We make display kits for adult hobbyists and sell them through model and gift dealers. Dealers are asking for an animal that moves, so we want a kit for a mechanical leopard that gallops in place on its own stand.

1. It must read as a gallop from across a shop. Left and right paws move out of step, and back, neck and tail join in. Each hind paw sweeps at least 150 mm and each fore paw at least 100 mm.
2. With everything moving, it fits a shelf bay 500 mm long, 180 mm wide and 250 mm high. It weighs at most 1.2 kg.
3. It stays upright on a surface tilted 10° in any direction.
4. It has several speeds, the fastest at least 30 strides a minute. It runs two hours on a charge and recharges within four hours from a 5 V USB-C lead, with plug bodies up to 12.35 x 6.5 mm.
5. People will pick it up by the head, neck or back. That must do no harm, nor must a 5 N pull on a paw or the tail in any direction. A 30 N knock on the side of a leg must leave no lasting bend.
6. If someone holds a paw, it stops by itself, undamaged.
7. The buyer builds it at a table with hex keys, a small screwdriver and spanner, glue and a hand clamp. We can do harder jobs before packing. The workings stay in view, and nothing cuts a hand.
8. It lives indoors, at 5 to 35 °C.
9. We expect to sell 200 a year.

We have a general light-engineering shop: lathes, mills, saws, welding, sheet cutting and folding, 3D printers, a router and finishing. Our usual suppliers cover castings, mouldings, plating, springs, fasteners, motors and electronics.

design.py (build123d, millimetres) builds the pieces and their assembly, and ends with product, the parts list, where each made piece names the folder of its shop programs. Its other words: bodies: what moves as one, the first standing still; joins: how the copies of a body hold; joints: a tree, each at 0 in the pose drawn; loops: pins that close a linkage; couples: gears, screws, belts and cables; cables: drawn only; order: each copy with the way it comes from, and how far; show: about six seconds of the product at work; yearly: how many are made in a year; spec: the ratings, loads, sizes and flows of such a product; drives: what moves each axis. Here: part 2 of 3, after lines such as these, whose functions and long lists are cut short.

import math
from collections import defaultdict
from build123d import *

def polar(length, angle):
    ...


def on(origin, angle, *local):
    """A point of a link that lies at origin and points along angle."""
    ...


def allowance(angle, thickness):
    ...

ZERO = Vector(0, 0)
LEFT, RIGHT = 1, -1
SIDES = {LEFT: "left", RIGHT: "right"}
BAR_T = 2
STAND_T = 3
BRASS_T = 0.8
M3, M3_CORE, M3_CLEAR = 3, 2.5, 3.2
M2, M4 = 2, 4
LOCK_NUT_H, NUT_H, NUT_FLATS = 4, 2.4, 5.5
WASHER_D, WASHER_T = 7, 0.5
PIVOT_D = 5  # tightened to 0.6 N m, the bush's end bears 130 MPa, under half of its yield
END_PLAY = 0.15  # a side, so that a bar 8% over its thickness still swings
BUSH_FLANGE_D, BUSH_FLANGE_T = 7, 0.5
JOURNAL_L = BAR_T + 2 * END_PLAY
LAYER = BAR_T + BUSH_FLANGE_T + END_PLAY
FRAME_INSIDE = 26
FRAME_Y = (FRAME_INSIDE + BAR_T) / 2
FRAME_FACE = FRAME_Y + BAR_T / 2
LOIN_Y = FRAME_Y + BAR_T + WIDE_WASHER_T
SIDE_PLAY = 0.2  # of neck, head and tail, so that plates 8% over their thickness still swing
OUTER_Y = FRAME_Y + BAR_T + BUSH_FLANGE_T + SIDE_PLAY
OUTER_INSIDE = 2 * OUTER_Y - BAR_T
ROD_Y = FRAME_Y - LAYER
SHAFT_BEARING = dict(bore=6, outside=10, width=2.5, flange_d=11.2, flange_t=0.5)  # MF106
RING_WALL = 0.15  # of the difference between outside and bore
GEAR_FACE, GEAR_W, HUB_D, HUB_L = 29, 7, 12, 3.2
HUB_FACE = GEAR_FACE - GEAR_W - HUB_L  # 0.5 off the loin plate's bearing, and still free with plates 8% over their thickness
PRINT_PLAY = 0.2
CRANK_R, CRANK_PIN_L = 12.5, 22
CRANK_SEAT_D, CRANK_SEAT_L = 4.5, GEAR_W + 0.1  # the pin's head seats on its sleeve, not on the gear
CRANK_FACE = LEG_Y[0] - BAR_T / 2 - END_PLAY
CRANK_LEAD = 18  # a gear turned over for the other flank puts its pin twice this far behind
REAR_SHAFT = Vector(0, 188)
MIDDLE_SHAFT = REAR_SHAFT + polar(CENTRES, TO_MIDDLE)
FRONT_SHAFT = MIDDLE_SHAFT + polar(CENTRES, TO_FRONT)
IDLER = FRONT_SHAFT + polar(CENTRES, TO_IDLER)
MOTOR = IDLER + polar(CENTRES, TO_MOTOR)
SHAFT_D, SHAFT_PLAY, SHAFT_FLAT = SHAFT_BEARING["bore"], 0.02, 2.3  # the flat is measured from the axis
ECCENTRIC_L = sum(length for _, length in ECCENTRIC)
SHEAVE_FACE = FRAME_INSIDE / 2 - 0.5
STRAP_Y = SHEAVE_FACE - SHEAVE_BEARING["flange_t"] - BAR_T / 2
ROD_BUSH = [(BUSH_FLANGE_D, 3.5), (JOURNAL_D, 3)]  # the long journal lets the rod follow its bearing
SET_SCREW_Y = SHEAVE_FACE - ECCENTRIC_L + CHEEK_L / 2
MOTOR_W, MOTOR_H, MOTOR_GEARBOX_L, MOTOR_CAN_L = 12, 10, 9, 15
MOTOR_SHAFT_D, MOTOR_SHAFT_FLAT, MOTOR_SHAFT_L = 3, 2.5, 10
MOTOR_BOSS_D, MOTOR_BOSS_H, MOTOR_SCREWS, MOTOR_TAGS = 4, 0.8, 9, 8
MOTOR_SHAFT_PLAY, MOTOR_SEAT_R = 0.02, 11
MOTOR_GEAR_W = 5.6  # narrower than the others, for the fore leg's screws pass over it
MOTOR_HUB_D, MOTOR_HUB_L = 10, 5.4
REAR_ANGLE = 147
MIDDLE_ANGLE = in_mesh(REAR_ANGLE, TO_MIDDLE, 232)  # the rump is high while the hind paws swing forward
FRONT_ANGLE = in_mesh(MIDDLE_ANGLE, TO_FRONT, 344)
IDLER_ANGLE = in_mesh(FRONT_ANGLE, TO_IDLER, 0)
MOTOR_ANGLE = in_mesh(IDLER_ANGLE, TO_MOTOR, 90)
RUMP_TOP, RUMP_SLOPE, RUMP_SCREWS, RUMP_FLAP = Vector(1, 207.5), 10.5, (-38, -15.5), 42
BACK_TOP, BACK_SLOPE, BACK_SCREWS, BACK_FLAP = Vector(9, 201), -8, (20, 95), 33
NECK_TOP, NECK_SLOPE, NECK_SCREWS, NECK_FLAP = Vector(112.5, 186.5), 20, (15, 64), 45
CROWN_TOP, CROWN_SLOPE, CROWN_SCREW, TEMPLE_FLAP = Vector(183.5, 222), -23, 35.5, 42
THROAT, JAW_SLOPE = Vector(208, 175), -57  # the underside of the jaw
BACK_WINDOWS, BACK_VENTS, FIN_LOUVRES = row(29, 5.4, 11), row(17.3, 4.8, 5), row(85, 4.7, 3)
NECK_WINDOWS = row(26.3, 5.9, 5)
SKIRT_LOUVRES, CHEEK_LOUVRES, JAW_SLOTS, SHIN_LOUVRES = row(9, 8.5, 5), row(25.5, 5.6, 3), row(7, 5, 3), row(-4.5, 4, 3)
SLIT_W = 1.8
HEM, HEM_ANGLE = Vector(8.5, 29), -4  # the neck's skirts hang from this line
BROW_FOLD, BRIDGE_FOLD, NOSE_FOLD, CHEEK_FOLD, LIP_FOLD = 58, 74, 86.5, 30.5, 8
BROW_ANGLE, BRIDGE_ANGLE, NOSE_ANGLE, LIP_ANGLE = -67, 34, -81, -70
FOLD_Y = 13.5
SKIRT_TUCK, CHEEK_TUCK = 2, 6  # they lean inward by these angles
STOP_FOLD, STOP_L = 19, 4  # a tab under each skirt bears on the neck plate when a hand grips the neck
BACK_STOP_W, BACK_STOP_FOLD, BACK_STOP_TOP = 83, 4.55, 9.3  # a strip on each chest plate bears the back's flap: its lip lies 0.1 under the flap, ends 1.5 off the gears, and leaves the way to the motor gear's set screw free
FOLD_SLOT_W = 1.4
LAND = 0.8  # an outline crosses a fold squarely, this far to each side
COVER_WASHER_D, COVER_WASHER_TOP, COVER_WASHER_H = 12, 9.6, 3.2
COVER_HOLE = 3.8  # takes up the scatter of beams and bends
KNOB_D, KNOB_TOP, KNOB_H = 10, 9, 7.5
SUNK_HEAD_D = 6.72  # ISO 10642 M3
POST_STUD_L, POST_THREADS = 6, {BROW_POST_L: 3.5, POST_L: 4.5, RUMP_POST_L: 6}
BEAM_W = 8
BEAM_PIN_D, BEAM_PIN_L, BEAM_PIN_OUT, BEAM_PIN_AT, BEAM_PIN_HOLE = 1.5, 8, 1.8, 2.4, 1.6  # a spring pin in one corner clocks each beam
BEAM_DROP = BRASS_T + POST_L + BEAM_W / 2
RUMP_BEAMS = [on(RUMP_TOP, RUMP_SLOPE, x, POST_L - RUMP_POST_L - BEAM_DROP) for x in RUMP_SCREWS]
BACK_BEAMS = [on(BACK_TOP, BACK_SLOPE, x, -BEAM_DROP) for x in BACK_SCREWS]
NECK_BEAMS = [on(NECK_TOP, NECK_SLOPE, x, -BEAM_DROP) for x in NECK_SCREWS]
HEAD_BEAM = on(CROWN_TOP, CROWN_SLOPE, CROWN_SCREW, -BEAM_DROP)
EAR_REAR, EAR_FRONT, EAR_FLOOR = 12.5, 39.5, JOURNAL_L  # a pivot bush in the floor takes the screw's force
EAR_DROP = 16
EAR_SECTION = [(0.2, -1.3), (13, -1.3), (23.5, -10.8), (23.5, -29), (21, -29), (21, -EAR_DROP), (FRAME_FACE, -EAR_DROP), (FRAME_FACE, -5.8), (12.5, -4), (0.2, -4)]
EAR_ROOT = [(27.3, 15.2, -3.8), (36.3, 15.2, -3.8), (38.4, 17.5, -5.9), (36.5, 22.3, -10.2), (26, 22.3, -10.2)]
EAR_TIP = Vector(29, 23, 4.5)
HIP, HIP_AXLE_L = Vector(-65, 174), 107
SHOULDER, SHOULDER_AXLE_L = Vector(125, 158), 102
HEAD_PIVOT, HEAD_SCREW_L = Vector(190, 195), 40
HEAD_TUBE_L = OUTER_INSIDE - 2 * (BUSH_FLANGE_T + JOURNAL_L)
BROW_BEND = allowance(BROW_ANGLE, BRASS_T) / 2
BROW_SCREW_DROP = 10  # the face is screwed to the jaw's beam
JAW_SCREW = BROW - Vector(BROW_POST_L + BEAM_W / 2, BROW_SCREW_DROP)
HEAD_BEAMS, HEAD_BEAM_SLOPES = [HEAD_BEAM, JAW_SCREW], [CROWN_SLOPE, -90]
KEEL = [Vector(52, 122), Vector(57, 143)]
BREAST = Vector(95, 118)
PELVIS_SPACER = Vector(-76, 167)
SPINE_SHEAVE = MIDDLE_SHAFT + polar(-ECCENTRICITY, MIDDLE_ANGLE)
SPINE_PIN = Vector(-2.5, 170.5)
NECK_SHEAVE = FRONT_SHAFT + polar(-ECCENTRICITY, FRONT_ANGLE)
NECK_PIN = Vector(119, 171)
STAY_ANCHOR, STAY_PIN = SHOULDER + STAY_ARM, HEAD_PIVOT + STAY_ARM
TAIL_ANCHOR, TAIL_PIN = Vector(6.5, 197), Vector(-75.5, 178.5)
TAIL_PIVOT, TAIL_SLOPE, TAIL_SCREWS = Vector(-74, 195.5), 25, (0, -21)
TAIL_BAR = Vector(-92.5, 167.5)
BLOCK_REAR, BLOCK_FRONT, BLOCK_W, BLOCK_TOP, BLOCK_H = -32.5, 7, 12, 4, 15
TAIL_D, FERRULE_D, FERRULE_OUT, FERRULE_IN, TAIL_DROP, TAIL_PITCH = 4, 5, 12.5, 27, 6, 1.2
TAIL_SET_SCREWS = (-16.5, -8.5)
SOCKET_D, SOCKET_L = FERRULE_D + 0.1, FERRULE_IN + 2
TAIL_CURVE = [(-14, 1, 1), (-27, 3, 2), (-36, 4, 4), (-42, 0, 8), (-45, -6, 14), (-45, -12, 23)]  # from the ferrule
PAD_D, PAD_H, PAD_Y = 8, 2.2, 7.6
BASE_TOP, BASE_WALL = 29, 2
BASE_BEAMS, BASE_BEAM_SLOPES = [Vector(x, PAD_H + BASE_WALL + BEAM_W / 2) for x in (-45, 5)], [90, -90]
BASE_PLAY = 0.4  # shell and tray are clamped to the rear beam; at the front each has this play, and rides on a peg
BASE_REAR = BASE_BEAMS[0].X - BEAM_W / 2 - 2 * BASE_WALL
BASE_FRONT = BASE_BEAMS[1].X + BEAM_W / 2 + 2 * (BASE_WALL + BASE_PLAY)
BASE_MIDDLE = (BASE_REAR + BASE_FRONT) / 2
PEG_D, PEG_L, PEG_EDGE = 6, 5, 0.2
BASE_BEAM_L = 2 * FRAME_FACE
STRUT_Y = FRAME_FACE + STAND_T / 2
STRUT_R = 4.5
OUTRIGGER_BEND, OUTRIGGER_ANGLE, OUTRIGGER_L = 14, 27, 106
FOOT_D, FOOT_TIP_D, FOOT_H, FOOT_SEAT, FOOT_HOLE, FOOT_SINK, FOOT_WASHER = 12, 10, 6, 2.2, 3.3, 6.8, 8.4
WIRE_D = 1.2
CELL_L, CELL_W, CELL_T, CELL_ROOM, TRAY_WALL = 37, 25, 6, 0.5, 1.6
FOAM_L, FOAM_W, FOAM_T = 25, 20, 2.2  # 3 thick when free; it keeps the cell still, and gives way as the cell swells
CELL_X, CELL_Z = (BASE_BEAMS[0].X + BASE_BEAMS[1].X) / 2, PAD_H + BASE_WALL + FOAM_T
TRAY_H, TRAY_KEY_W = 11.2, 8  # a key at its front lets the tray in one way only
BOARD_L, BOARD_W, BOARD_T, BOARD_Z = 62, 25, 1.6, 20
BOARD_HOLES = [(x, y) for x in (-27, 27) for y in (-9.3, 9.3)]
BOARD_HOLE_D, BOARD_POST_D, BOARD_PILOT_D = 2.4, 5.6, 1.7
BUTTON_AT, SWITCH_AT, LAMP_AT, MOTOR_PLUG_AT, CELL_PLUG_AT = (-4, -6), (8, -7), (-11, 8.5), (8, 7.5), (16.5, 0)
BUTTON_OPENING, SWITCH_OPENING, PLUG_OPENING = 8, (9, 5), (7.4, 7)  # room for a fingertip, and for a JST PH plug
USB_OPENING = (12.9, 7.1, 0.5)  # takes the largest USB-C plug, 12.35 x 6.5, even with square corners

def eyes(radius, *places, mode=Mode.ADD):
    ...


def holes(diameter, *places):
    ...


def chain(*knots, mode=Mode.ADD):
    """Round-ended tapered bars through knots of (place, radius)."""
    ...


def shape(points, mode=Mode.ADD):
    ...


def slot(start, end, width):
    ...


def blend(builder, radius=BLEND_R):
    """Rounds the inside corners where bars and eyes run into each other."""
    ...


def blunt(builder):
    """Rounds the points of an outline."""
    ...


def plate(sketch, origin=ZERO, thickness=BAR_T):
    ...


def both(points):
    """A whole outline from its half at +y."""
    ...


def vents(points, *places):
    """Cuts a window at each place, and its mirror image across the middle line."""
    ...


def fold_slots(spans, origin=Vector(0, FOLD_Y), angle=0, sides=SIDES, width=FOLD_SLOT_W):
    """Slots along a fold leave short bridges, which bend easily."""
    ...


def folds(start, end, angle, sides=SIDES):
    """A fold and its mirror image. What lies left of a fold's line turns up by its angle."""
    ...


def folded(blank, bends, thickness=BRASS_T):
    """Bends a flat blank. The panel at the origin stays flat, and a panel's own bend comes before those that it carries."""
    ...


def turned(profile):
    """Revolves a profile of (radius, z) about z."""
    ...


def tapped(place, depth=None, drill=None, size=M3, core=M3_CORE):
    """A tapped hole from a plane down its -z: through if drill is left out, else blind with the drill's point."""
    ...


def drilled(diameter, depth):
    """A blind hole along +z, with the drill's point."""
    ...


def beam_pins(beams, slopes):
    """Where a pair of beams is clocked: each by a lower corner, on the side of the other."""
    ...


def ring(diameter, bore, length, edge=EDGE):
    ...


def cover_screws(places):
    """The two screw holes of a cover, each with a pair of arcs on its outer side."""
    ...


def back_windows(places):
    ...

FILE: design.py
def back_blank():
    with BuildSketch() as blank:
        shape(both([(0, 2.7), (5.7, FOLD_Y - LAND), (5.7, FOLD_Y + LAND), (11, 23), (38.5, 26), (43, 20.5), (66, 20.5), (77, 29), (78.5, 32), (100, 35),
                    (101, 30.5), (99, 28.5), (100.5, 22.5), (104.5, 22), (106, 16.5), (104.3, FOLD_Y + LAND), (104.3, 11.3), (102.7, 9)]))
        blunt(blank)
        shape(both([(2.8, 2.7), (6, 6.4)]), Mode.SUBTRACT)
        back_windows(BACK_WINDOWS)
        for k, x in enumerate(BACK_VENTS):
            vents([(0, 19.5), (1.9, 19.5), (1 - 0.1 * k, 21.3 + 0.5 * k), (-0.9 - 0.1 * k, 21.3 + 0.5 * k)], (x, 0))
        for k, x in enumerate(FIN_LOUVRES):
            vents([(0, 20), (2, 20), (-1, 30 + 0.5 * k), (-3, 30 + 0.5 * k)], (x, 0))
        slot((25.5, 0), (41, 0), SLIT_W)
        slot((74, 0), (89.5, 0), SLIT_W)
        cover_screws(BACK_SCREWS)
        fold_slots([(10.5, 30), (34.5, 55.5), (59.5, 80), (84.5, 102.5)])
    return blank.sketch, folds((4, FOLD_Y), (106, FOLD_Y), -BACK_FLAP)


def make_back_cover():
    return folded(*back_blank())


def back_stop_blank():
    """Its origin lies midway between the back's beams, and one shape serves both flanks."""
    half, reach = BACK_STOP_W / 2, (BACK_SCREWS[1] - BACK_SCREWS[0]) / 2
    with BuildSketch() as blank:
        shape([(-half, -4), (half, -4), (half, BACK_STOP_TOP), (-half, BACK_STOP_TOP)])
        blunt(blank)
        holes(M3_CLEAR, (-reach, 0), (reach, 0))
    return blank.sketch, [(Vector(-half - 1, BACK_STOP_FOLD), Vector(half + 1, BACK_STOP_FOLD), 90)]


def make_back_stop():
    return folded(*back_stop_blank())


def neck_blank():
    skirt = lambda *points: [tuple(on(HEM, HEM_ANGLE, *p))[:2] for p in points]
    with BuildSketch() as blank:
        shape(both([(-0.3, 8.5), (1.2, 11), (1.2, FOLD_Y + LAND), (3, 17.5),
                    *skirt((0, -LAND), (0, LAND), (7, 20), (19, 24), (22, 17), (24, 17), (24, STOP_FOLD + STOP_L), (32, STOP_FOLD + STOP_L),
                           (32, 17), (48, 18), (60, 7), (60, LAND), (60, -LAND)),
                    (77.3, FOLD_Y + LAND), (77.3, FOLD_Y - LAND), (78.8, 10.5), (79, 6.5), (77.8, 4.5)]))
        blunt(blank)
        vents([(2.2, 1.3), (4, 1.3), (4, 9), (2.2, 7)])
        back_windows(NECK_WINDOWS)
        for k, x in enumerate(SKIRT_LOUVRES):
            vents(skirt((x, 4.5), (x + 4, 4.5), (x + 7, 16 - k), (x + 3, 16 - k)))
        slot((21, 0), (58, 0), SLIT_W)
        cover_screws(NECK_SCREWS)
        fold_slots([(5.5, 25.5), (29, 49.5), (53, 73.5)])
        fold_slots([(3, 27.5), (31, 56)], HEM, HEM_ANGLE)
    return blank.sketch, (folds((0, FOLD_Y), (79, FOLD_Y), -NECK_FLAP) + folds(*skirt((-1, 0), (61, 0)), NECK_FLAP - 90 - SKIRT_TUCK)
                          + folds(*skirt((23, STOP_FOLD), (33, STOP_FOLD)), SKIRT_TUCK - 90))


def make_neck_cover():
    return folded(*neck_blank())


def head_blank():
    brow, bridge, nose, cheek, lip = BROW_FOLD, BRIDGE_FOLD, NOSE_FOLD, CHEEK_FOLD, LIP_FOLD
    with BuildSketch() as blank:
        shape(both([(0, 2), (2.8, 2.4), (3.2, 4.4), (15, 9.2), (16, 8.3), (19.2, 9.7), (19.2, FOLD_Y + LAND), (5.5, 18.2), (6, 22), (10.5, 25.4), (16.5, 27), (18.5, cheek - LAND),
                    (18.5, cheek + LAND), (16.5, 33), (21, 38), (19.5, 42), (26.5, 45), (26, 49), (37, 50.5), (46, 44), (47.5, 37), (43.5, cheek + LAND),
                    (43.5, cheek - LAND), (44, 19.5), (48, FOLD_Y + LAND), (48, FOLD_Y - LAND), (56, 10.4), (brow - 1.2, 8), (brow + 1.2, 8),
                    (62, 11), (70, 11), (bridge - LAND, 6.5), (76, 6.5), (76, lip + 1.2), (76.5, 16), (81, 16), (82.5, 21), (84.5, 15), (84.5, 6),
                    (nose - 1.2, 6), (nose + 1.2, 6), (93.5, 2.5)]))
        blunt(blank)
        shape(both([(8, 0.8), (17, 5.2), (19.3, 3)]), Mode.SUBTRACT)
        vents([(26.5, FOLD_Y - LAND), (26.5, FOLD_Y + LAND), (24.5, 24), (25.5, 28.3), (38, 28.3), (40.3, 24), (39.8, 19), (37.3, FOLD_Y + LAND), (37.3, FOLD_Y - LAND)])
        vents([(10.7, 20.8), (12.7, 19.2), (15.5, 19.2), (17.5, 20.8), (15.5, 22.4), (12.7, 22.4)])
        vents([(41.8, 6), (43, 8.4), (44.6, 8.4), (45.4, 6.6), (44.4, 4.8), (42.8, 4.8)])
        vents([(62.2, 9), (64.5, 8.6), (66.4, 6.2), (66.4, 3.6), (63.8, 5)])  # eyes
        vents([(89.3, 1), (89.3, 3.2), (91.1, 1)])  # nostrils
        for k, x in enumerate(CHEEK_LOUVRES):
            vents([(0, 34.5), (2.6, 34.5), (5, 44 - k), (2.4, 44 - k)], (x, 0))
        holes(COVER_HOLE, (CROWN_SCREW, 0), (brow + BROW_BEND + BROW_SCREW_DROP, 0))
        fold_slots([(21.6, 24.6), (39.6, 46)])
        fold_slots([(21, 26), (29, 41)], Vector(0, cheek))
        slot((brow, -4.5), (brow, 4.5), FOLD_SLOT_W)
    crease = lambda x, half, angle: [(Vector(x, half), Vector(x, -half), angle)]
    return blank.sketch, (folds((18, FOLD_Y), (50, FOLD_Y), -TEMPLE_FLAP) + folds((17.8, cheek), (44.5, cheek), TEMPLE_FLAP - 90 - CHEEK_TUCK)
                          + crease(brow, 9, BROW_ANGLE) + crease(bridge, 7.5, BRIDGE_ANGLE) + folds((75.5, lip), (85, lip), LIP_ANGLE) + crease(nose, 6.8, NOSE_ANGLE))


def make_head_shell():
    return folded(*head_blank())


def jaw_blank():
    """A channel whose sides have the open mouth and the fangs; x runs from throat to chin."""
    fold = FRAME_FACE - BRASS_T + allowance(90, BRASS_T) / 2
    lift = fold + allowance(90, BRASS_T) / 2 - 2 * BRASS_T
    side = lambda *points: [(x, lift + y) for x, y in points]
    screw = (JAW_SCREW - THROAT).rotate(Axis.Z, -JAW_SLOPE)
    with BuildSketch() as blank:
        shape(both([(3, 5), (0, fold - 1.2), *side((0, 2.2), (-5, 8), (-6, 22), (-2.5, 28.5), (3, 28.5), (12, 25), (17, 21), (20, 13), (14.5, 17), (12.5, 14), (10.5, 15.5), (8.5, 12),
                                                      (4, 9), (10, 5.5), (12, 8), (14, 5.5), (16, 8), (18, 5.5), (23, 11.5), (23.5, 5), (22, 2.2)), (22, fold - 1.2), (26, 7)]))
        blunt(blank)
        for x in JAW_SLOTS:
            shape(both([(x, 8), (x + 2, 9)]), Mode.SUBTRACT)
        holes(M3_CLEAR, *[(screw.X, s * (lift + screw.Y)) for s in SIDES])
    return blank.sketch, folds((-1, fold), (23, fold), 90)


def make_jaw():
    return folded(*jaw_blank())


def make_left_ear():
    """A dark lining that backs the head shell's temple and cheek against a hand's grip, with the ear that stands out through its temple."""
    with BuildPart() as ear:
        with BuildSketch(Plane.YZ.offset(EAR_REAR)):
            shape(EAR_SECTION)
        extrude(amount=EAR_FRONT - EAR_REAR)
        with BuildSketch(Plane.XZ):
            shape([(EAR_REAR, -EAR_DROP), (EAR_REAR + 5, -EAR_DROP), (EAR_REAR + 19, -30), (EAR_REAR, -30)])  # clears the head's pivot
        extrude(amount=-2 * FRAME_FACE, mode=Mode.SUBTRACT)
        slope = Plane(EAR_ROOT[0], x_dir=(1, 0, 0), z_dir=(0, math.sin(math.radians(TEMPLE_FLAP)), math.cos(math.radians(TEMPLE_FLAP))))
        root = [Vector(p).project_to_plane(slope) for p in EAR_ROOT]
        loft([Face(Wire.make_polygon(root)), Face(Wire.make_polygon([EAR_TIP + (p - EAR_TIP) * 0.14 for p in root]))], ruled=True)
        with BuildSketch():
            shape([(CROWN_SCREW - 5.5, 0), (EAR_FRONT + 1, 0), (EAR_FRONT + 1, 10.5)])  # clears the crown's post
        extrude(amount=-5, mode=Mode.SUBTRACT)
        with Locations(Plane((CROWN_SCREW, FRAME_FACE + EAR_FLOOR, -BEAM_DROP), z_dir=(0, 1, 0))):
            Cylinder((PIVOT_D + PRINT_PLAY) / 2, 2 * EAR_FLOOR, mode=Mode.SUBTRACT)
        with BuildSketch(Plane((CROWN_SCREW, FRAME_FACE + EAR_FLOOR, -BEAM_DROP), x_dir=(1, 0, 0), z_dir=(0, 1, 0))):
            SlotCenterPoint((5, 0), (0, 0), BUSH_FLANGE_D + 2 * PRINT_PLAY)  # room for the bush and the screw's head
        extrude(amount=10, mode=Mode.SUBTRACT)
    return ear.part


def make_right_ear():
    with BuildPart() as ear:
        add(make_left_ear())
        mirror(about=Plane.XZ, mode=Mode.REPLACE)
    return ear.part


def sunk_washer(diameter, top, height):
    sink = (SUNK_HEAD_D - M3_CLEAR) / 2
    with BuildPart() as piece:
        turned([(M3_CLEAR / 2, 0), (diameter / 2, 0), (diameter / 2, height - (diameter - top) / 2), (top / 2, height), (SUNK_HEAD_D / 2, height), (M3_CLEAR / 2, height - sink)])
    return piece.part


def make_cover_washer():
    return sunk_washer(COVER_WASHER_D, COVER_WASHER_TOP, COVER_WASHER_H)


def make_crown_knob():
    return sunk_washer(KNOB_D, KNOB_TOP, KNOB_H)


# ---------------------------------------------------------------- tail

def make_tail_block():
    with BuildPart() as block:
        with Locations((BLOCK_REAR, 0, BLOCK_TOP)):
            Box(BLOCK_FRONT - BLOCK_REAR, BLOCK_W, BLOCK_H, align=(Align.MIN, Align.CENTER, Align.MAX))
        for x in TAIL_SCREWS:
            tapped(Plane((x, BLOCK_W / 2, 0), z_dir=(0, 1, 0)), BLOCK_W)
        for x in TAIL_SET_SCREWS:
            tapped(Plane((x, 0, BLOCK_TOP)), BLOCK_H, size=M4)
        with Locations(Plane((BLOCK_REAR, 0, -TAIL_DROP), z_dir=(1, 0, 0))):
            drilled(SOCKET_D, SOCKET_L)
    return block.part


def make_tail():
    """A close-wound gooseneck with a plain ferrule, bent by hand."""
    with BuildPart() as tail:
        with BuildLine() as curve:
            Spline(ZERO, *TAIL_CURVE, tangents=[(-1, 0, 0), Vector(TAIL_CURVE[-1]) - Vector(TAIL_CURVE[-2])])
        path = curve.edge()
        count = 2 * round(path.length / TAIL_PITCH)
        coils = [path.location_at(k / count, frame_method=FrameMethod.CORRECTED) for k in range(count + 1)]
        loft([Face(Wire.make_circle(TAIL_D / 2 - 0.15 * (1 - k % 2), Plane(place))) for k, place in enumerate(coils)], ruled=True)
        with Locations(Plane.YZ.offset(-0.3)):
            Cylinder(FERRULE_D / 2, FERRULE_OUT + FERRULE_IN, align=(Align.CENTER, Align.CENTER, Align.MIN))
        with Locations(coils[-1]):
            Cylinder(FERRULE_D / 2, 5)  # end cap
    return tail.part


# ---------------------------------------------------------------- stand

def make_strut():
    with BuildSketch() as outline:
        chain(*[(p, STRUT_R) for p in (KEEL[0], BASE_BEAMS[0], BASE_BEAMS[1], KEEL[0], KEEL[1])])
        blend(outline)
        holes(M3_CLEAR, *BASE_BEAMS, *KEEL)
        holes(BEAM_PIN_HOLE, *beam_pins(BASE_BEAMS, BASE_BEAM_SLOPES))
    return plate(outline.sketch, BASE_BEAMS[0], STAND_T)


def outrigger_blank(side):
    """x = 0 lies at the front beam of the base."""
    rear, bend = BASE_BEAMS[0] - BASE_BEAMS[1], OUTRIGGER_BEND - BASE_BEAMS[1].X
    tip = Vector(bend + OUTRIGGER_L, FOOT_D / 2 - BASE_BEAMS[1].Y)
    with BuildSketch() as blank:
        chain((rear, 4.8), ((bend + 8, 0), 4.8), (tip, 4.8))
        holes(M3_CLEAR, rear, ZERO, tip)
    return blank.sketch, [(Vector(bend, 6), Vector(bend, -6), -side * OUTRIGGER_ANGLE)]


def make_left_outrigger():
    return folded(*outrigger_blank(LEFT), STAND_T)


def make_right_outrigger():
    return folded(*outrigger_blank(RIGHT), STAND_T)


def make_base_shell():
    """It carries the board, and lifts off between the struts."""
    length, ceiling = BASE_FRONT - BASE_REAR, BASE_TOP - BASE_WALL
    with BuildPart() as shell:
        with BuildSketch(Plane.XY.offset(PAD_H)):
            RectangleRounded(length, BASE_BEAM_L - 2 * PRINT_PLAY, 2)
        extrude(amount=BASE_TOP - PAD_H)
        chamfer(shell.faces().sort_by(Axis.Z)[-1].edges(), 0.5)
        with BuildSketch():
            Rectangle(length - 2 * BASE_WALL, FRAME_INSIDE)
        extrude(amount=ceiling, mode=Mode.SUBTRACT)
        with Locations(*[(x, y, BOARD_Z + BOARD_T) for x, y in BOARD_HOLES]):
            Cylinder(BOARD_POST_D / 2, ceiling - BOARD_Z - BOARD_T, align=(Align.CENTER, Align.CENTER, Align.MIN))
            Cylinder(BOARD_PILOT_D / 2, 6, align=(Align.CENTER, Align.CENTER, Align.MIN), mode=Mode.SUBTRACT)
        with BuildSketch(Plane.XY.offset(ceiling)):  # speed button, switch, charging lamp and motor plug
            eyes(BUTTON_OPENING / 2, BUTTON_AT)
            eyes(1.2, LAMP_AT)
            with Locations(SWITCH_AT):
                RectangleRounded(*SWITCH_OPENING, 1)
            with Locations(MOTOR_PLUG_AT):
                RectangleRounded(*PLUG_OPENING, 0.5)
        extrude(amount=BASE_WALL, mode=Mode.SUBTRACT)
        with BuildSketch(Plane.YZ.offset(-length / 2)):
            with Locations((0, BOARD_Z + BOARD_T + 1.6)):
                RectangleRounded(*USB_OPENING)
        extrude(amount=BASE_WALL, mode=Mode.SUBTRACT)
        with Locations(*[(p.X - BASE_MIDDLE, 0, p.Y + BEAM_W / 2) for p in BASE_BEAMS]):  # notches that rest on the beams
            Box(BEAM_W + 2 * BASE_PLAY, BASE_BEAM_L, BASE_TOP, align=(Align.CENTER, Align.CENTER, Align.MAX), mode=Mode.SUBTRACT)
        with Locations((length / 2 - BASE_WALL, -FRAME_INSIDE / 2, PAD_H)):  # takes the tray's key
            Box(BASE_WALL, TRAY_KEY_W + PRINT_PLAY + BASE_PLAY, BASE_WALL + BASE_PLAY, align=Align.MIN, mode=Mode.SUBTRACT)
        base_holes()
    return shell.part


def base_holes():
    """For the screw at the rear and the peg at the front."""
    for diameter, way in ((M3_CLEAR, -1), (PEG_D, 1)):
        with BuildSketch(Plane.YZ) as bore:
            eyes(diameter / 2 + PRINT_PLAY, (0, BASE_BEAMS[0].Y))
        extrude(bore.sketch, BASE_FRONT - BASE_REAR, dir=(way, 0, 0), mode=Mode.SUBTRACT)


def make_cell_tray():
    """The floor of the base. Its ends stand up between the beams and the shell, and the cell slides into its tunnel from the side."""
    rear, front = BASE_REAR + BASE_WALL - CELL_X, BASE_FRONT - BASE_WALL - BASE_PLAY - CELL_X
    width, bay, standing = FRAME_INSIDE - 2 * PRINT_PLAY, CELL_L + 2 * CELL_ROOM, (Align.CENTER, Align.MIN)
    with BuildPart() as tray:
        with BuildSketch(Plane.XZ.shift_origin((0, 0, PAD_H))) as profile:
            with Locations(((rear + front) / 2, 0)):
                Rectangle(front - rear, TRAY_H, align=standing)
                with Locations((0, BASE_WALL)):
                    Rectangle(front - rear - 2 * BASE_WALL, TRAY_H, align=standing, mode=Mode.SUBTRACT)
            chamfer(profile.vertices().group_by(Axis.Y)[-1], 0.5)
            with Locations((0, BASE_WALL)):
                Rectangle(bay + 2 * TRAY_WALL, FOAM_T + CELL_T + TRAY_WALL, align=standing)
                Rectangle(bay, FOAM_T + CELL_T, align=standing, mode=Mode.SUBTRACT)
        extrude(amount=width / 2, both=True)
        with Locations((front, -width / 2, PAD_H)):
            Box(BASE_WALL + BASE_PLAY, TRAY_KEY_W, BASE_WALL, align=Align.MIN)
        with Locations((-bay / 2, -3.5, CELL_Z + CELL_T)):
            Box(5, width, CELL_T, align=Align.MIN, mode=Mode.SUBTRACT)  # the leads' way out
        base_holes()
    return tray.part


def make_control_board():
    with BuildSketch() as outline:
        Rectangle(BOARD_L, BOARD_W)
        holes(BOARD_HOLE_D, *BOARD_HOLES)
    return plate(outline.sketch, thickness=BOARD_T)


# ---------------------------------------------------------------- bought parts

def socket(flats, top, depth):
    with BuildSketch(Plane.XY.offset(top)) as recess:
        RegularPolygon(flats / 2, 6, major_radius=False)
    extrude(recess.sketch, -depth, mode=Mode.SUBTRACT)


def shank(diameter, length):
    lead = 0.12 * diameter
    return [(0, -length), (diameter / 2 - lead, -length), (diameter / 2, lead - length)]


def make_button_screw(length):
    with BuildPart() as screw:  # ISO 7380 M3
        with BuildSketch(Plane.XZ):
            with BuildLine():
                Polyline((1.3, 1.65), (0, 1.65), *shank(M3, length), (M3 / 2, 0), (2.85, 0), (2.85, 0.3))
                RadiusArc((2.85, 0.3), (1.3, 1.65), -3.2)
            make_face()
        revolve(axis=Axis.Z)
        socket(2, 1.65, 1.1)
    return screw.part


def make_flanged_screw(length):
    with BuildPart() as screw:  # ISO 7380-2 M3
        with BuildSketch(Plane.XZ):
            with BuildLine():
                Polyline((1.3, 1.65), (0, 1.65), *shank(M3, length), (M3 / 2, 0), (3.45, 0), (3.45, 0.4), (3.2, 0.7), (2.6, 0.7))
                RadiusArc((2.6, 0.7), (1.3, 1.65), -3.2)
            make_face()
        revolve(axis=Axis.Z)
        socket(2, 1.65, 1.1)
    return screw.part


def make_cap_screw(length):
    with BuildPart() as screw:  # ISO 4762 M3
        turned([*shank(M3, length), (M3 / 2, 0), (2.75, 0), (2.75, 2.7), (2.45, 3), (0, 3)])
        socket(2.5, 3, 1.6)
    return screw.part


def make_sunk_screw(length):
    with BuildPart() as screw:  # ISO 10642 M3
        turned([*shank(M3, length), (M3 / 2, (M3 - SUNK_HEAD_D) / 2), (SUNK_HEAD_D / 2, 0), (0, 0)])
        socket(2, 0, 1.3)
    return screw.part


def make_set_screw(diameter, length):
    with BuildPart() as screw:  # ISO 4026
        turned([*shank(diameter, length), (diameter / 2, 0), (0, 0)])
        socket(diameter / 2, 0, 0.4 * diameter)
    return screw.part


def make_pan_screw(diameter, length, head_d, head_h):
    with BuildPart() as screw:  # ISO 7045
        turned([*shank(diameter, length), (diameter / 2, 0), (head_d / 2, 0), (head_d / 2, 0.45 * head_h), (0.3 * head_d, head_h), (0, head_h)])
        with Locations((0, 0, head_h)), PolarLocations(0, 2, angular_range=180):
            Box(0.5 * head_d, 0.12 * head_d, head_h, mode=Mode.SUBTRACT)
    return screw.part


def make_stud(length):
    with BuildPart() as stud:
        turned([*shank(M3, length), (M3 / 2, -0.36), (M3 / 2 - 0.36, 0), (0, 0)])
    return stud.part


def make_lock_nut():
    flat, corner = NUT_FLATS / 2, NUT_FLATS / math.sqrt(3) + 0.05
    with BuildPart() as nut:  # ISO 10511 M3
        turned([(M3 / 2, 0), (flat - 0.05, 0), (corner, 0.34), (corner, NUT_H - 0.34), (flat - 0.05, NUT_H),
                (2.6, NUT_H), (2.6, LOCK_NUT_H - 0.4), (2.2, LOCK_NUT_H), (M3 / 2, LOCK_NUT_H)])
        with BuildSketch():
            RegularPolygon(flat, 6, major_radius=False)
        extrude(amount=LOCK_NUT_H, mode=Mode.INTERSECT)
    return nut.part


def make_post(length):
    floor = length - POST_THREADS[length]
    with BuildPart() as post:
        with BuildSketch():
            RegularPolygon(NUT_FLATS / 2, 6, major_radius=False, rotation=30)
            holes(M3, ZERO)
        extrude(amount=length)
        turned([*shank(M3, POST_STUD_L), (M3 / 2, floor), (0, floor)])
    return post.part


def make_beam_pin():
    with BuildPart() as pin:  # ISO 8752
        add(ring(BEAM_PIN_D, 0.6 * BEAM_PIN_D, BEAM_PIN_L, edge=0))
        Box(0.18, BEAM_PIN_D, BEAM_PIN_L, align=(Align.CENTER, Align.MIN, Align.MIN), mode=Mode.SUBTRACT)
    return pin.part


def raceway(bore, outside, width, play=0):
    """The outside of a bearing's inner ring, with its groove, as (radius, z)."""
    land, groove = bore / 2 + RING_WALL * (outside - bore) + play, 0.2 * width
    return [(land, width / 2 + groove), (land - groove / 2, width / 2), (land, width / 2 - groove)]


def make_outer_ring(bore, outside, width, flange_d, flange_t):
    """The outer ring of a flanged bearing, with its balls and cage drawn as a web that lies back from both faces."""
    balls, back = raceway(bore, outside, width, 0.02), 0.2
    web, race, rim = balls[0][0], outside / 2 - RING_WALL * (outside - bore), outside / 2
    with BuildPart() as piece:
        turned([(web, back), (race, back), (race, 0), (flange_d / 2, 0), (flange_d / 2, flange_t), (rim, flange_t),
                (rim, width), (race, width), (race, width - back), (web, width - back), *balls])
    return piece.part


def make_inner_ring(bore, outside, width, **_):
    track = raceway(bore, outside, width)
    land = track[0][0]
    with BuildPart() as piece:
        turned([(bore / 2, 0), (bore / 2, width), (land, width), *track, (land, 0)])
    return piece.part


def make_motor():
    back, below = -MOTOR_GEARBOX_L - MOTOR_CAN_L, (Align.CENTER, Align.CENTER, Align.MAX)
    with BuildPart() as motor:
        Box(MOTOR_W, MOTOR_H, 1.5, align=below)
        with Locations((0, 0, 1 - MOTOR_GEARBOX_L)):
            Box(MOTOR_W, MOTOR_H, 1, align=below)
        with Locations(*[(s * (MOTOR_W / 2 - 1.1), s * (1.1 - MOTOR_H / 2), -0.5) for s in (1, -1)]):
            Cylinder(1, MOTOR_GEARBOX_L - 1, align=below)
        with Locations((-1.8, -1.8, 4 - MOTOR_GEARBOX_L)):
            Cylinder(2.9, 3.2, align=below)
        with Locations((0, 0, MOTOR_BOSS_H)):
            Cylinder(MOTOR_BOSS_D / 2, MOTOR_BOSS_H, align=below)
        Cylinder(MOTOR_SHAFT_D / 2 + 0.03, 4, mode=Mode.SUBTRACT)
        with GridLocations(MOTOR_SCREWS, 0, 2, 1):
            Cylinder(0.8, 4, mode=Mode.SUBTRACT)
        with BuildSketch(Plane.XY.offset(-MOTOR_GEARBOX_L)):
            Circle(MOTOR_W / 2)
            Rectangle(MOTOR_W + 1, MOTOR_H, mode=Mode.INTERSECT)
        extrude(amount=-MOTOR_CAN_L)
        with Locations((0, 0, back)):
            Cylinder(2.5, 1, align=below)
            with GridLocations(MOTOR_TAGS, 0, 2, 1):
                Box(0.4, 1.8, 3, align=below)
    return motor.part


def make_motor_shaft():
    with BuildPart() as shaft:
        with Locations((0, 0, -4.5)):
            Cylinder((MOTOR_SHAFT_D - MOTOR_SHAFT_PLAY) / 2, MOTOR_SHAFT_L + 4.5, align=(Align.CENTER, Align.CENTER, Align.MIN))
            Cylinder(3.5, 2.8, align=(Align.CENTER, Align.CENTER, Align.MIN))  # the gearbox's last wheel
        with Locations((MOTOR_SHAFT_FLAT - MOTOR_SHAFT_D / 2, 0, MOTOR_BOSS_H + 0.2)):
            Box(MOTOR_SHAFT_D, MOTOR_SHAFT_D, MOTOR_SHAFT_L, align=(Align.MIN, Align.CENTER, Align.MIN), mode=Mode.SUBTRACT)
    return shaft.part


def make_cell():
    with BuildPart() as cell:
        Box(CELL_L, CELL_W, CELL_T, align=(Align.CENTER, Align.CENTER, Align.MIN))
        fillet(cell.edges().filter_by(Axis.X), 0.3 * CELL_T)
    return cell.part


def make_foam_pad():
    with BuildPart() as pad:
        Box(FOAM_L, FOAM_W, FOAM_T, align=(Align.CENTER, Align.CENTER, Align.MIN))
    return pad.part


def make_rubber_foot():
    with BuildPart() as piece:
        turned([(FOOT_HOLE / 2, 0), (FOOT_D / 2, 0), (FOOT_TIP_D / 2, -FOOT_H), (FOOT_SINK / 2, -FOOT_H), (FOOT_SINK / 2, -FOOT_SEAT), (FOOT_HOLE / 2, -FOOT_SEAT)])
        fillet(piece.edges().filter_by(GeomType.CIRCLE).group_by(Axis.Z)[0].sort_by(SortBy.RADIUS)[-1], 0.8)
        add(make_foot_washer(), mode=Mode.SUBTRACT)
    return piece.part


def make_foot_washer():
    with BuildPart() as washer:  # moulded into the foot
        turned([(FOOT_HOLE / 2, -FOOT_SEAT), (FOOT_WASHER / 2, -FOOT_SEAT), (FOOT_WASHER / 2, 1 - FOOT_SEAT), (FOOT_HOLE / 2, 1 - FOOT_SEAT)])
    return washer.part


def make_rubber_pad():
    with BuildPart() as pad:
        turned([(0, 0), (PAD_D / 2, 0), (PAD_D / 2 - 0.7, -PAD_H), (0, -PAD_H)])
    return pad.part


def make_cable_tie():
    """Closed round a strut's chord, with the two motor leads on its inner face."""
    band, wide, deep = 0.8, 2 * STRUT_R, STAND_T + WIRE_D + 0.2
    with BuildPart() as piece:
        with BuildSketch():
            RectangleRounded(wide + 2 * band, deep + 2 * band, band)
            with Locations((wide / 2 + 2, 0)):
                Rectangle(3.4, 4)
            Rectangle(wide, deep, mode=Mode.SUBTRACT)
        extrude(amount=1.25, both=True)
    return piece.part


# ---------------------------------------------------------------- the kit: where each copy lies, what it moves with, and when it goes in

places, bodies = defaultdict(list), defaultdict(list, frame=[])
joins, joints, loops = [], [], []
CLEAR = 160  # a piece this far off its place is outside the model
RANGES = {
    "spine": (-11, 3), "tail": (-6, 2), "neck": (-17, 1), "head": (-1, 17),
    "left hip": (-51, 28), "left knee": (-7, 61), "left hock": (-89, 13), "left shoulder": (-2, 74), "left elbow": (-51, 1), "left wrist": (-3, 96),
    "right hip": (-70, 10), "right knee": (-1, 66), "right hock": (-100, 2), "right shoulder": (-3, 72), "right elbow": (-52, 1), "right wrist": (-1, 98),
}

SHAFTS = {"front crank": (FRONT_SHAFT, FRONT_ANGLE), "middle shaft": (MIDDLE_SHAFT, MIDDLE_ANGLE), "rear crank": (REAR_SHAFT, REAR_ANGLE)}
UP, DOWN, FORWARD, BACKWARD = (0, 0, 1), (0, 0, -1), (1, 0, 0), (-1, 0, 0)


def space(place, y=0):
    return (place.X, y, place.Y)


def sideways(side):
    return (0, side, 0)


def lying(place, y, angle=0, thickness=BAR_T):
    """A flat piece in the side view, with its middle plane at y."""
    return Plane(space(place, y + thickness / 2), x_dir=space(polar(1, angle)), z_dir=(0, -1, 0)).location


def across(place, y, side, angle=0):
    """A round piece whose z points to one side of the body."""
    return Plane(space(place, y), x_dir=space(polar(1, angle)), z_dir=sideways(side)).location


def sloping(place, slope, y=0):
    """A piece whose x runs along a slope and whose z stands square on it."""
    return Plane(space(place, y), x_dir=space(polar(1, slope)), z_dir=space(polar(1, slope + 90))).location


def copy(piece, body, place):
    places[piece].append(place)
    bodies[body].append(name := f"{piece}-{len(places[piece])}")
    return name


def step(names, way):
    """way is a direction, or the moves that lead from the place outward."""
    return {"put": names, "path": way} if isinstance(way, list) else {"put": names, "from": way, "travel": CLEAR}


def put(steps, piece, body, place, way):
    steps.append(step([name := copy(piece, body, place)], way))
    return name


def group(steps, name, inner, way):
    steps += [{"group": name, "steps": inner}, step([f"@{name}"], way)]


def screw(steps, length, body, place, y, side):
    """A button screw whose head lies at y and faces that side."""
    return put(steps, f"Screw M3x{length}", body, across(place, y, side), sideways(side))


def hinge(name, parent, body, place):
    joints.append({"name": name, "type": "hinge", "on": parent, "moves": body, "at": space(place), "axis": (0, -1, 0), **({"range": RANGES[name]} if name in RANGES else {})})


def loop(first, second, place, y):
    loops.append({"between": [first, second], "at": space(place, y), "axis": (0, -1, 0)})


def pivot(body, place, fixed_y, moving_y):
    """Bush, screw and lock nut, clamped to the bar at fixed_y; the bar at moving_y swings under the screw's head."""
    side, long = math.copysign(1, moving_y - fixed_y), abs(moving_y - fixed_y) > 1.5 * LAYER
    face = fixed_y + side * BAR_T / 2
    seat = face + side * (BUSH_FLANGE_T + JOURNAL_L + long * LAYER)
    return (copy("Long bush" if long else "Pivot bush", body, across(place, face, side)),
            copy(f"Pivot screw M3x{12 if long else 10}", body, across(place, seat, side)),
            copy("Lock nut", body, across(place, face - side * BAR_T, -side)))


def pin_rod(steps, fastening, side, way_out):
    """Screws a rod to its plate: the nut is slid in between the plates, and the screw comes from outside."""
    steps += [step([fastening[2]], [(0, -side, 0), tuple(CLEAR * v for v in way_out)]), step([fastening[1]], sideways(side))]


def beams(steps, piece, body, length, pair, slopes, way):
    """Two beams, turned end for end against each other. Each has its pin pressed into its right end first."""
    for place, slope, pin, side in zip(pair, slopes, beam_pins(pair, slopes), (RIGHT, LEFT)):
        inner = []
        bar = put(inner, piece, body, across(place, 0, side, slope + 180 * (side == LEFT)), UP)
        joins.append([put(inner, "Beam pin", body, across(pin, -length / 2 - BEAM_PIN_OUT, LEFT), sideways(RIGHT)), bar, "press"])
        group(steps, f"pinned {bar}", inner, way)


def bearing(steps, piece, seat, body, shaft, place, y, side):
    """Pressed in up to its flange, whose outer face lies at y. Returns its inner ring."""
    outer, inner = copy(piece, body, across(place, y, -side)), copy(f"{piece} ring", shaft, across(place, y, -side))
    steps.append(step([outer, inner], sideways(side)))
    joins.append([outer, seat, "press"])
    return inner


def shaft_bearing(steps, seat, body, shaft, y, side):
    bearing(steps, "Shaft bearing", seat, body, shaft, SHAFTS[shaft][0], side * (y + BAR_T / 2 + SHAFT_BEARING["flange_t"]), side)


def eccentric_rod(steps, piece, shaft, sheave, body, pin, plate_y):
    """Bearing and eccentric are pressed into the rod, which is then pinned inside the left plate."""
    rod, inner = piece.lower(), []
    strap = put(inner, piece, rod, lying(sheave, STRAP_Y), sideways(LEFT))
    race = bearing(inner, "Sheave bearing", strap, rod, shaft, sheave, SHEAVE_FACE, LEFT)
    joins.append([put(inner, "Eccentric", shaft, across(sheave, SHEAVE_FACE - ECCENTRIC_L, LEFT, SHAFTS[shaft][1]), sideways(RIGHT)), race, "press"])
    face = plate_y - BAR_T / 2
    end = face - sum(length for _, length in ROD_BUSH)
    screw(steps, 16, body, pin, face + BAR_T, LEFT)
    put(steps, "Rod bush", body, across(pin, face, RIGHT), sideways(RIGHT))
    group(steps, rod, inner, sideways(RIGHT))
    put(steps, "Washer", body, across(pin, end, RIGHT), sideways(RIGHT))
    put(steps, "Lock nut", body, across(pin, end - WASHER_T, RIGHT), sideways(RIGHT))


def gear_shaft(steps, body):
    place, angle = SHAFTS[body]
    name = put(steps, "Gear shaft", body, across(place, 0, LEFT, angle), sideways(LEFT))
    if body != "rear crank":  # the eccentric's set screw
        radial = space(polar(1, angle))
        put(steps, "Set screw M3x4", body, Plane(space(place + polar(SHAFT_FLAT + 4, angle), SET_SCREW_Y), z_dir=radial).location, radial)
    return name


def build_base(steps):
    beams(steps, "Base beam", "frame", BASE_BEAM_L, BASE_BEAMS, BASE_BEAM_SLOPES, UP)
    for side in SIDES:
        put(steps, "Strut", "frame", lying(BASE_BEAMS[0], side * STRUT_Y, thickness=STAND_T), sideways(side))
        outrigger, y = [], side * (STRUT_Y + STAND_T)
        root = lying(BASE_BEAMS[1], y, thickness=STAND_T)
        put(outrigger, f"{SIDES[side].title()} outrigger", "frame", root, sideways(side))
        half = allowance(OUTRIGGER_ANGLE, STAND_T) / 2
        centre = Pos(OUTRIGGER_BEND - half, side * (STRUT_Y + 2.5 * STAND_T), FOOT_D / 2) * Rot(0, 0, side * OUTRIGGER_ANGLE)
        face = centre * Pos(OUTRIGGER_L - half, -side * STAND_T, 0) * Rot(-90 * side, 0, 0)
        outward = tuple(Plane(face).z_dir)
        outrigger.append(step([copy(part, "frame", face * Rot(180, 0, 0)) for part in ("Rubber foot", "Foot washer")], outward))
        put(outrigger, "Screw M3x10", "frame", face * Pos(0, 0, FOOT_SEAT), outward)
        put(outrigger, "Lock nut", "frame", face * Pos(0, 0, -STAND_T) * Rot(180, 0, 0), tuple(-v for v in outward))
        group(steps, f"{SIDES[side]} outrigger", outrigger, sideways(side))
        for place in BASE_BEAMS:
            screw(steps, 12, "frame", place, y + side * STAND_T / 2, side)


def build_supply(steps):
    """The shell goes on first. The cell is plugged in from below, on its long lead, and the tray then shuts the base."""
    middle, bay, floor, lid = Pos(BASE_MIDDLE, 0, 0), Pos(CELL_X, 0, 0), [], []
    put(lid, "Base shell", "frame", middle, UP)
    put(lid, "Control board", "frame", middle * Pos(0, 0, BOARD_Z), DOWN)
    for x, y in BOARD_HOLES:
        put(lid, "Board screw", "frame", middle * Pos(x, y, BOARD_Z) * Rot(180, 0, 0), DOWN)
    group(steps, "controls", lid, [(0, 0, 12), (-CLEAR, 0, 0)])
    tray = put(floor, "Cell tray", "frame", bay, UP)
    joins.append([put(floor, "Foam pad", "frame", bay * Pos(0, 0, CELL_Z - FOAM_T), [(0, 0, 3), (0, CLEAR, 0)]), tray, "glue"])
    put(floor, "Cell", "frame", bay * Pos(0, 0, CELL_Z), sideways(LEFT))
    for side in SIDES:
        joins.append([put(floor, "Rubber pad", "frame", Pos(BASE_BEAMS[0].X, side * PAD_Y, PAD_H), DOWN), tray, "glue"])
    group(steps, "floor", floor, DOWN)
    peg = BASE_BEAMS[1].X + BEAM_W / 2
    put(steps, "Base peg", "frame", Plane((peg, 0, BASE_BEAMS[1].Y), z_dir=FORWARD).location, FORWARD)
    for x, way, length in ((BASE_REAR, BACKWARD, 8), (peg + PEG_L, FORWARD, 10)):
        face = Plane((x, 0, BASE_BEAMS[0].Y), z_dir=way).location
        put(steps, "Washer", "frame", face, way)
        put(steps, f"Screw M3x{length}", "frame", face * Pos(0, 0, WASHER_T), way)


def build_motor(steps):
    face, pinion, hub = -FRAME_INSIDE / 2, [], across(MOTOR, GEAR_W + MOTOR_HUB_L - GEAR_FACE, RIGHT, MOTOR_ANGLE)
    steps.append(step([copy("Motor", "frame", across(MOTOR, face, RIGHT)), copy("Motor shaft", "motor", across(MOTOR, face, RIGHT, MOTOR_ANGLE))], sideways(LEFT)))
    for s in (1, -1):  # they enter 1.0 of the 1.5 that the gearbox allows
        put(steps, "Motor screw", "frame", across(MOTOR + Vector(s * MOTOR_SCREWS / 2, 0), -FRAME_FACE, RIGHT), sideways(RIGHT))
    wheel = put(pinion, "Motor gear", "motor", across(MOTOR, GEAR_W - MOTOR_GEAR_W - GEAR_FACE, LEFT, MOTOR_ANGLE), sideways(RIGHT))
    joins.append([put(pinion, "Motor hub", "motor", hub, sideways(LEFT)), wheel, "press"])
    group(steps, "motor gear", pinion, sideways(RIGHT))
    put(steps, "Set screw M3x4", "motor", hub * Pos(MOTOR_SHAFT_FLAT - MOTOR_SHAFT_D / 2 + 4, 0, MOTOR_HUB_L / 2) * Rot(0, 90, 0), space(polar(1, MOTOR_ANGLE)))


def build_chest(steps, anchors):
    chest = []
    for side in (RIGHT, LEFT):
        wall = chest if side == RIGHT else []
        seat = put(wall, f"{SIDES[side].title()} chest plate", "frame", lying(REAR_SHAFT, side * FRAME_Y), sideways(side))
        for shaft in SHAFTS:
            shaft_bearing(wall, seat, "frame", shaft, FRAME_Y, side)
        wall.append(step([anchors[side][0]], sideways(-side)))
        if side == RIGHT:
            screw(chest, 22, "frame", IDLER, -FRAME_INSIDE / 2, LEFT)
            put(chest, "Idler sleeve", "frame", across(IDLER, -FRAME_FACE, RIGHT), sideways(RIGHT))
            idler, hub = [], across(IDLER, -GEAR_FACE, LEFT, IDLER_ANGLE)
            joins.append([put(idler, part, "idler", hub, sideways(LEFT)) for part in ("Idler gear", "Idler bush")] + ["press"])
            group(chest, "idler", idler, sideways(RIGHT))
            put(chest, "Washer", "frame", across(IDLER, -GEAR_FACE - SIDE_PLAY, RIGHT), sideways(RIGHT))
            put(chest, "Lock nut", "frame", across(IDLER, -GEAR_FACE - SIDE_PLAY - WASHER_T, RIGHT), sideways(RIGHT))
            beams(chest, "Frame beam", "frame", FRAME_INSIDE, BACK_BEAMS, [BACK_SLOPE] * 2, sideways(LEFT))
            put(chest, "Frame spacer", "frame", across(BREAST, 0, RIGHT), sideways(LEFT))
        else:
            group(chest, "left wall", wall, sideways(LEFT))
        put(chest, "Back stop", "frame", across(sum(BACK_BEAMS, ZERO) / 2, side * FRAME_FACE, side, BACK_SLOPE + 180 * (side == LEFT)), sideways(side))
        for place in BACK_BEAMS:
            screw(chest, 8, "frame", place, side * (FRAME_FACE + BRASS_T), side)
        screw(chest, 8, "frame", BREAST, side * FRAME_FACE, side)
    build_motor(chest)
    group(steps, "chest", chest, UP)
    for place in KEEL:
        put(steps, "Frame spacer", "frame", across(place, 0, RIGHT), BACKWARD)
        for side in SIDES:
            screw(steps, 10, "frame", place, side * (FRAME_FACE + STAND_T), side)


def build_rump(steps, anchor):
    """The rear shaft hinges the rump as soon as it is in place; the middle shaft follows, while a hand holds the eccentric."""
    rump = []
    beams(rump, "Frame beam", "rump", FRAME_INSIDE, RUMP_BEAMS, [RUMP_SLOPE] * 2, UP)
    put(rump, "Frame spacer", "rump", across(PELVIS_SPACER, 0, RIGHT), UP)
    lever = pivot("tail rod", TAIL_PIN, ROD_Y, OUTER_Y)
    tail_screws = [on(TAIL_PIVOT, TAIL_SLOPE, x, 0) for x in TAIL_SCREWS]
    for side in SIDES:
        out, loin = sideways(side), []
        put(rump, "Pelvis plate", "rump", lying(HIP, side * FRAME_Y), out)
        screw(rump, 8, "rump", PELVIS_SPACER, side * FRAME_FACE, side)
        for place in RUMP_BEAMS:
            put(rump, "Wide washer", "rump", across(place, side * FRAME_FACE, side), out)
        shaft_bearing(loin, put(loin, "Loin plate", "rump", lying(REAR_SHAFT, side * LOIN_Y), out), "rump", "rear crank", LOIN_Y, side)
        if side == LEFT:
            eccentric_rod(loin, "Spine rod", "middle shaft", SPINE_SHEAVE, "rump", SPINE_PIN, LOIN_Y)
        group(rump, f"{SIDES[side]} loin", loin, out)
        for place in RUMP_BEAMS:
            screw(rump, 10, "rump", place, side * (LOIN_Y + BAR_T / 2), side)
    put(rump, "Tail rod", "tail rod", lying(TAIL_ANCHOR, ROD_Y), [(0, 0, 12), (0, 0, CLEAR)])
    put(rump, "Tail block", "tail", sloping(TAIL_PIVOT, TAIL_SLOPE), UP)
    put(rump, "Tail bar", "tail", across(TAIL_BAR, 0, RIGHT), DOWN)
    for side in SIDES:
        out = sideways(side)
        for place in tail_screws:
            put(rump, "Tail spacer", "tail", across(place, side * BLOCK_W / 2, side), UP)
        put(rump, "Pivot bush", "tail", across(TAIL_PIVOT, side * OUTER_INSIDE / 2, -side), out)
        put(rump, "Tail ring", "tail", across(tail_screws[1], side * OUTER_INSIDE / 2, -side), out)
        if side == LEFT:
            rump.append(step([lever[0]], out))
        put(rump, "Tail plate", "tail", lying(TAIL_PIVOT, side * OUTER_Y), out)
        for place, length in ((tail_screws[0], 16), (tail_screws[1], 16), (TAIL_BAR, 8)):
            screw(rump, length, "tail", place, side * (OUTER_Y + BAR_T / 2), side)
    pin_rod(rump, lever, LEFT, space(polar(1, -45)))
    put(rump, "Hip axle", "rump", across(HIP, 0, LEFT), sideways(LEFT))
    group(steps, "rump", rump, BACKWARD)
    shafts = {body: gear_shaft(steps, body) for body in ("rear crank", "middle shaft")}
    pin_rod(steps, anchor, LEFT, UP)
    hinge("spine", "frame", "rump", REAR_SHAFT)
    hinge("spine sheave", "middle shaft", "spine rod", SPINE_SHEAVE)
    loop("spine rod", "rump", SPINE_PIN, STRAP_Y)
    hinge("tail", "rump", "tail", TAIL_PIVOT)
    hinge("tail anchor", "frame", "tail rod", TAIL_ANCHOR)
    loop("tail rod", "tail", TAIL_PIN, OUTER_Y)
    return shafts


def build_neck(steps, anchor):
    """The shoulder axle hinges the neck as soon as it is in place; the front shaft follows."""
    neck, head = [], []
    lug = pivot("head stay", STAY_PIN, -ROD_Y, -FRAME_Y)
    crown = sloping(CROWN_TOP, CROWN_SLOPE)
    beams(head, "Frame beam", "head", FRAME_INSIDE, HEAD_BEAMS, HEAD_BEAM_SLOPES, UP)
    for side in SIDES:
        put(head, "Head plate", "head", lying(HEAD_PIVOT, side * FRAME_Y), sideways(side))
    head.append(step([lug[0]], [(0, 4, 0), (0, 0, -CLEAR)]))
    put(head, "Head stay", "head stay", lying(STAY_ANCHOR, -ROD_Y), DOWN)
    pin_rod(head, lug, RIGHT, DOWN)
    for side in SIDES:
        put(head, f"{SIDES[side].title()} ear", "head", crown, sideways(side))
        put(head, "Pivot bush", "head", across(HEAD_BEAM, side * (FRAME_FACE + EAR_FLOOR + BUSH_FLANGE_T), -side), sideways(side))
        screw(head, 10, "head", HEAD_BEAM, side * (FRAME_FACE + EAR_FLOOR + BUSH_FLANGE_T), side)
    put(head, "Jaw", "head", sloping(THROAT, JAW_SLOPE), space(polar(1, JAW_SLOPE - 45)))
    for side in SIDES:
        screw(head, 8, "head", JAW_SCREW, side * (FRAME_FACE + BRASS_T), side)
        put(head, "Pivot bush", "neck", across(HEAD_PIVOT, side * OUTER_INSIDE / 2, -side), sideways(side))
    put(head, "Head tube", "neck", across(HEAD_PIVOT, -HEAD_TUBE_L / 2, LEFT), BACKWARD)
    beams(neck, "Neck beam", "neck", OUTER_INSIDE, NECK_BEAMS, [NECK_SLOPE] * 2, UP)
    for side in SIDES:
        wall = []
        seat = put(wall, "Neck plate", "neck", lying(SHOULDER, side * OUTER_Y), sideways(side))
        joins.append([put(wall, "Neck bush", "neck", across(SHOULDER, side * (OUTER_INSIDE / 2 - BUSH_FLANGE_T), side), sideways(-side)), seat, "press"])
        if side == LEFT:
            eccentric_rod(wall, "Neck rod", "front crank", NECK_SHEAVE, "neck", NECK_PIN, OUTER_Y)
        group(neck, f"{SIDES[side]} neck wall", wall, sideways(side))
        for place in NECK_BEAMS:
            screw(neck, 8, "neck", place, side * (OUTER_Y + BAR_T / 2), side)
    group(neck, "head", head, space(polar(1, -30)))
    put(neck, "Head screw", "neck", across(HEAD_PIVOT, OUTER_Y + BAR_T / 2, LEFT), sideways(LEFT))
    put(neck, "Lock nut", "neck", across(HEAD_PIVOT, -OUTER_Y - BAR_T / 2, RIGHT), sideways(RIGHT))
    group(steps, "neck", neck, space(polar(1, -14)))
    put(steps, "Shoulder axle", "frame", across(SHOULDER, 0, LEFT), sideways(LEFT))
    shafts = {"front crank": gear_shaft(steps, "front crank")}
    pin_rod(steps, anchor, RIGHT, DOWN)
    hinge("neck", "frame", "neck", SHOULDER)
    hinge("neck sheave", "front crank", "neck rod", NECK_SHEAVE)
    loop("neck rod", "neck", NECK_PIN, STRAP_Y)
    hinge("head", "neck", "head", HEAD_PIVOT)
    hinge("stay anchor", "frame", "head stay", STAY_ANCHOR)
    loop("head stay", "head", STAY_PIN, -FRAME_Y)
    return shafts


def crank_pin(shaft, flat, side):
    return shaft + polar(CRANK_R, flat + side * (180 - CRANK_LEAD))


def build_drive(steps, shafts):
    for body, (place, angle) in SHAFTS.items():
        for side in (RIGHT, LEFT):
            if body != "rear crank":
                put(steps, "Shaft ring", body, across(place, side * (HUB_FACE - END_PLAY), -side), sideways(side))
            crank, pin = steps if body == "middle shaft" else [], crank_pin(place, angle, side)
            wheel = put(crank, "Flank gear", body, across(place, side * GEAR_FACE, -side, angle), sideways(side))
            joins.append([wheel, shafts[body], "press"])
            if crank is not steps:
                joins.append([put(crank, "Crank sleeve", body, across(pin, side * CRANK_FACE, -side), sideways(side)), wheel, "glue"])
                put(crank, "Crank pin", body, across(pin, side * (GEAR_FACE - CRANK_SEAT_L), -side), sideways(-side))
                group(steps, f"{SIDES[side]} {body}", crank, sideways(side))
            put(steps, "Washer", body, across(place, side * GEAR_FACE, side), sideways(side))
            screw(steps, 6, body, place, side * (GEAR_FACE + WASHER_T), side)
        hinge(body, "frame", body, place)
    hinge("idler", "frame", "idler", IDLER)
    hinge("motor", "frame", "motor", MOTOR)
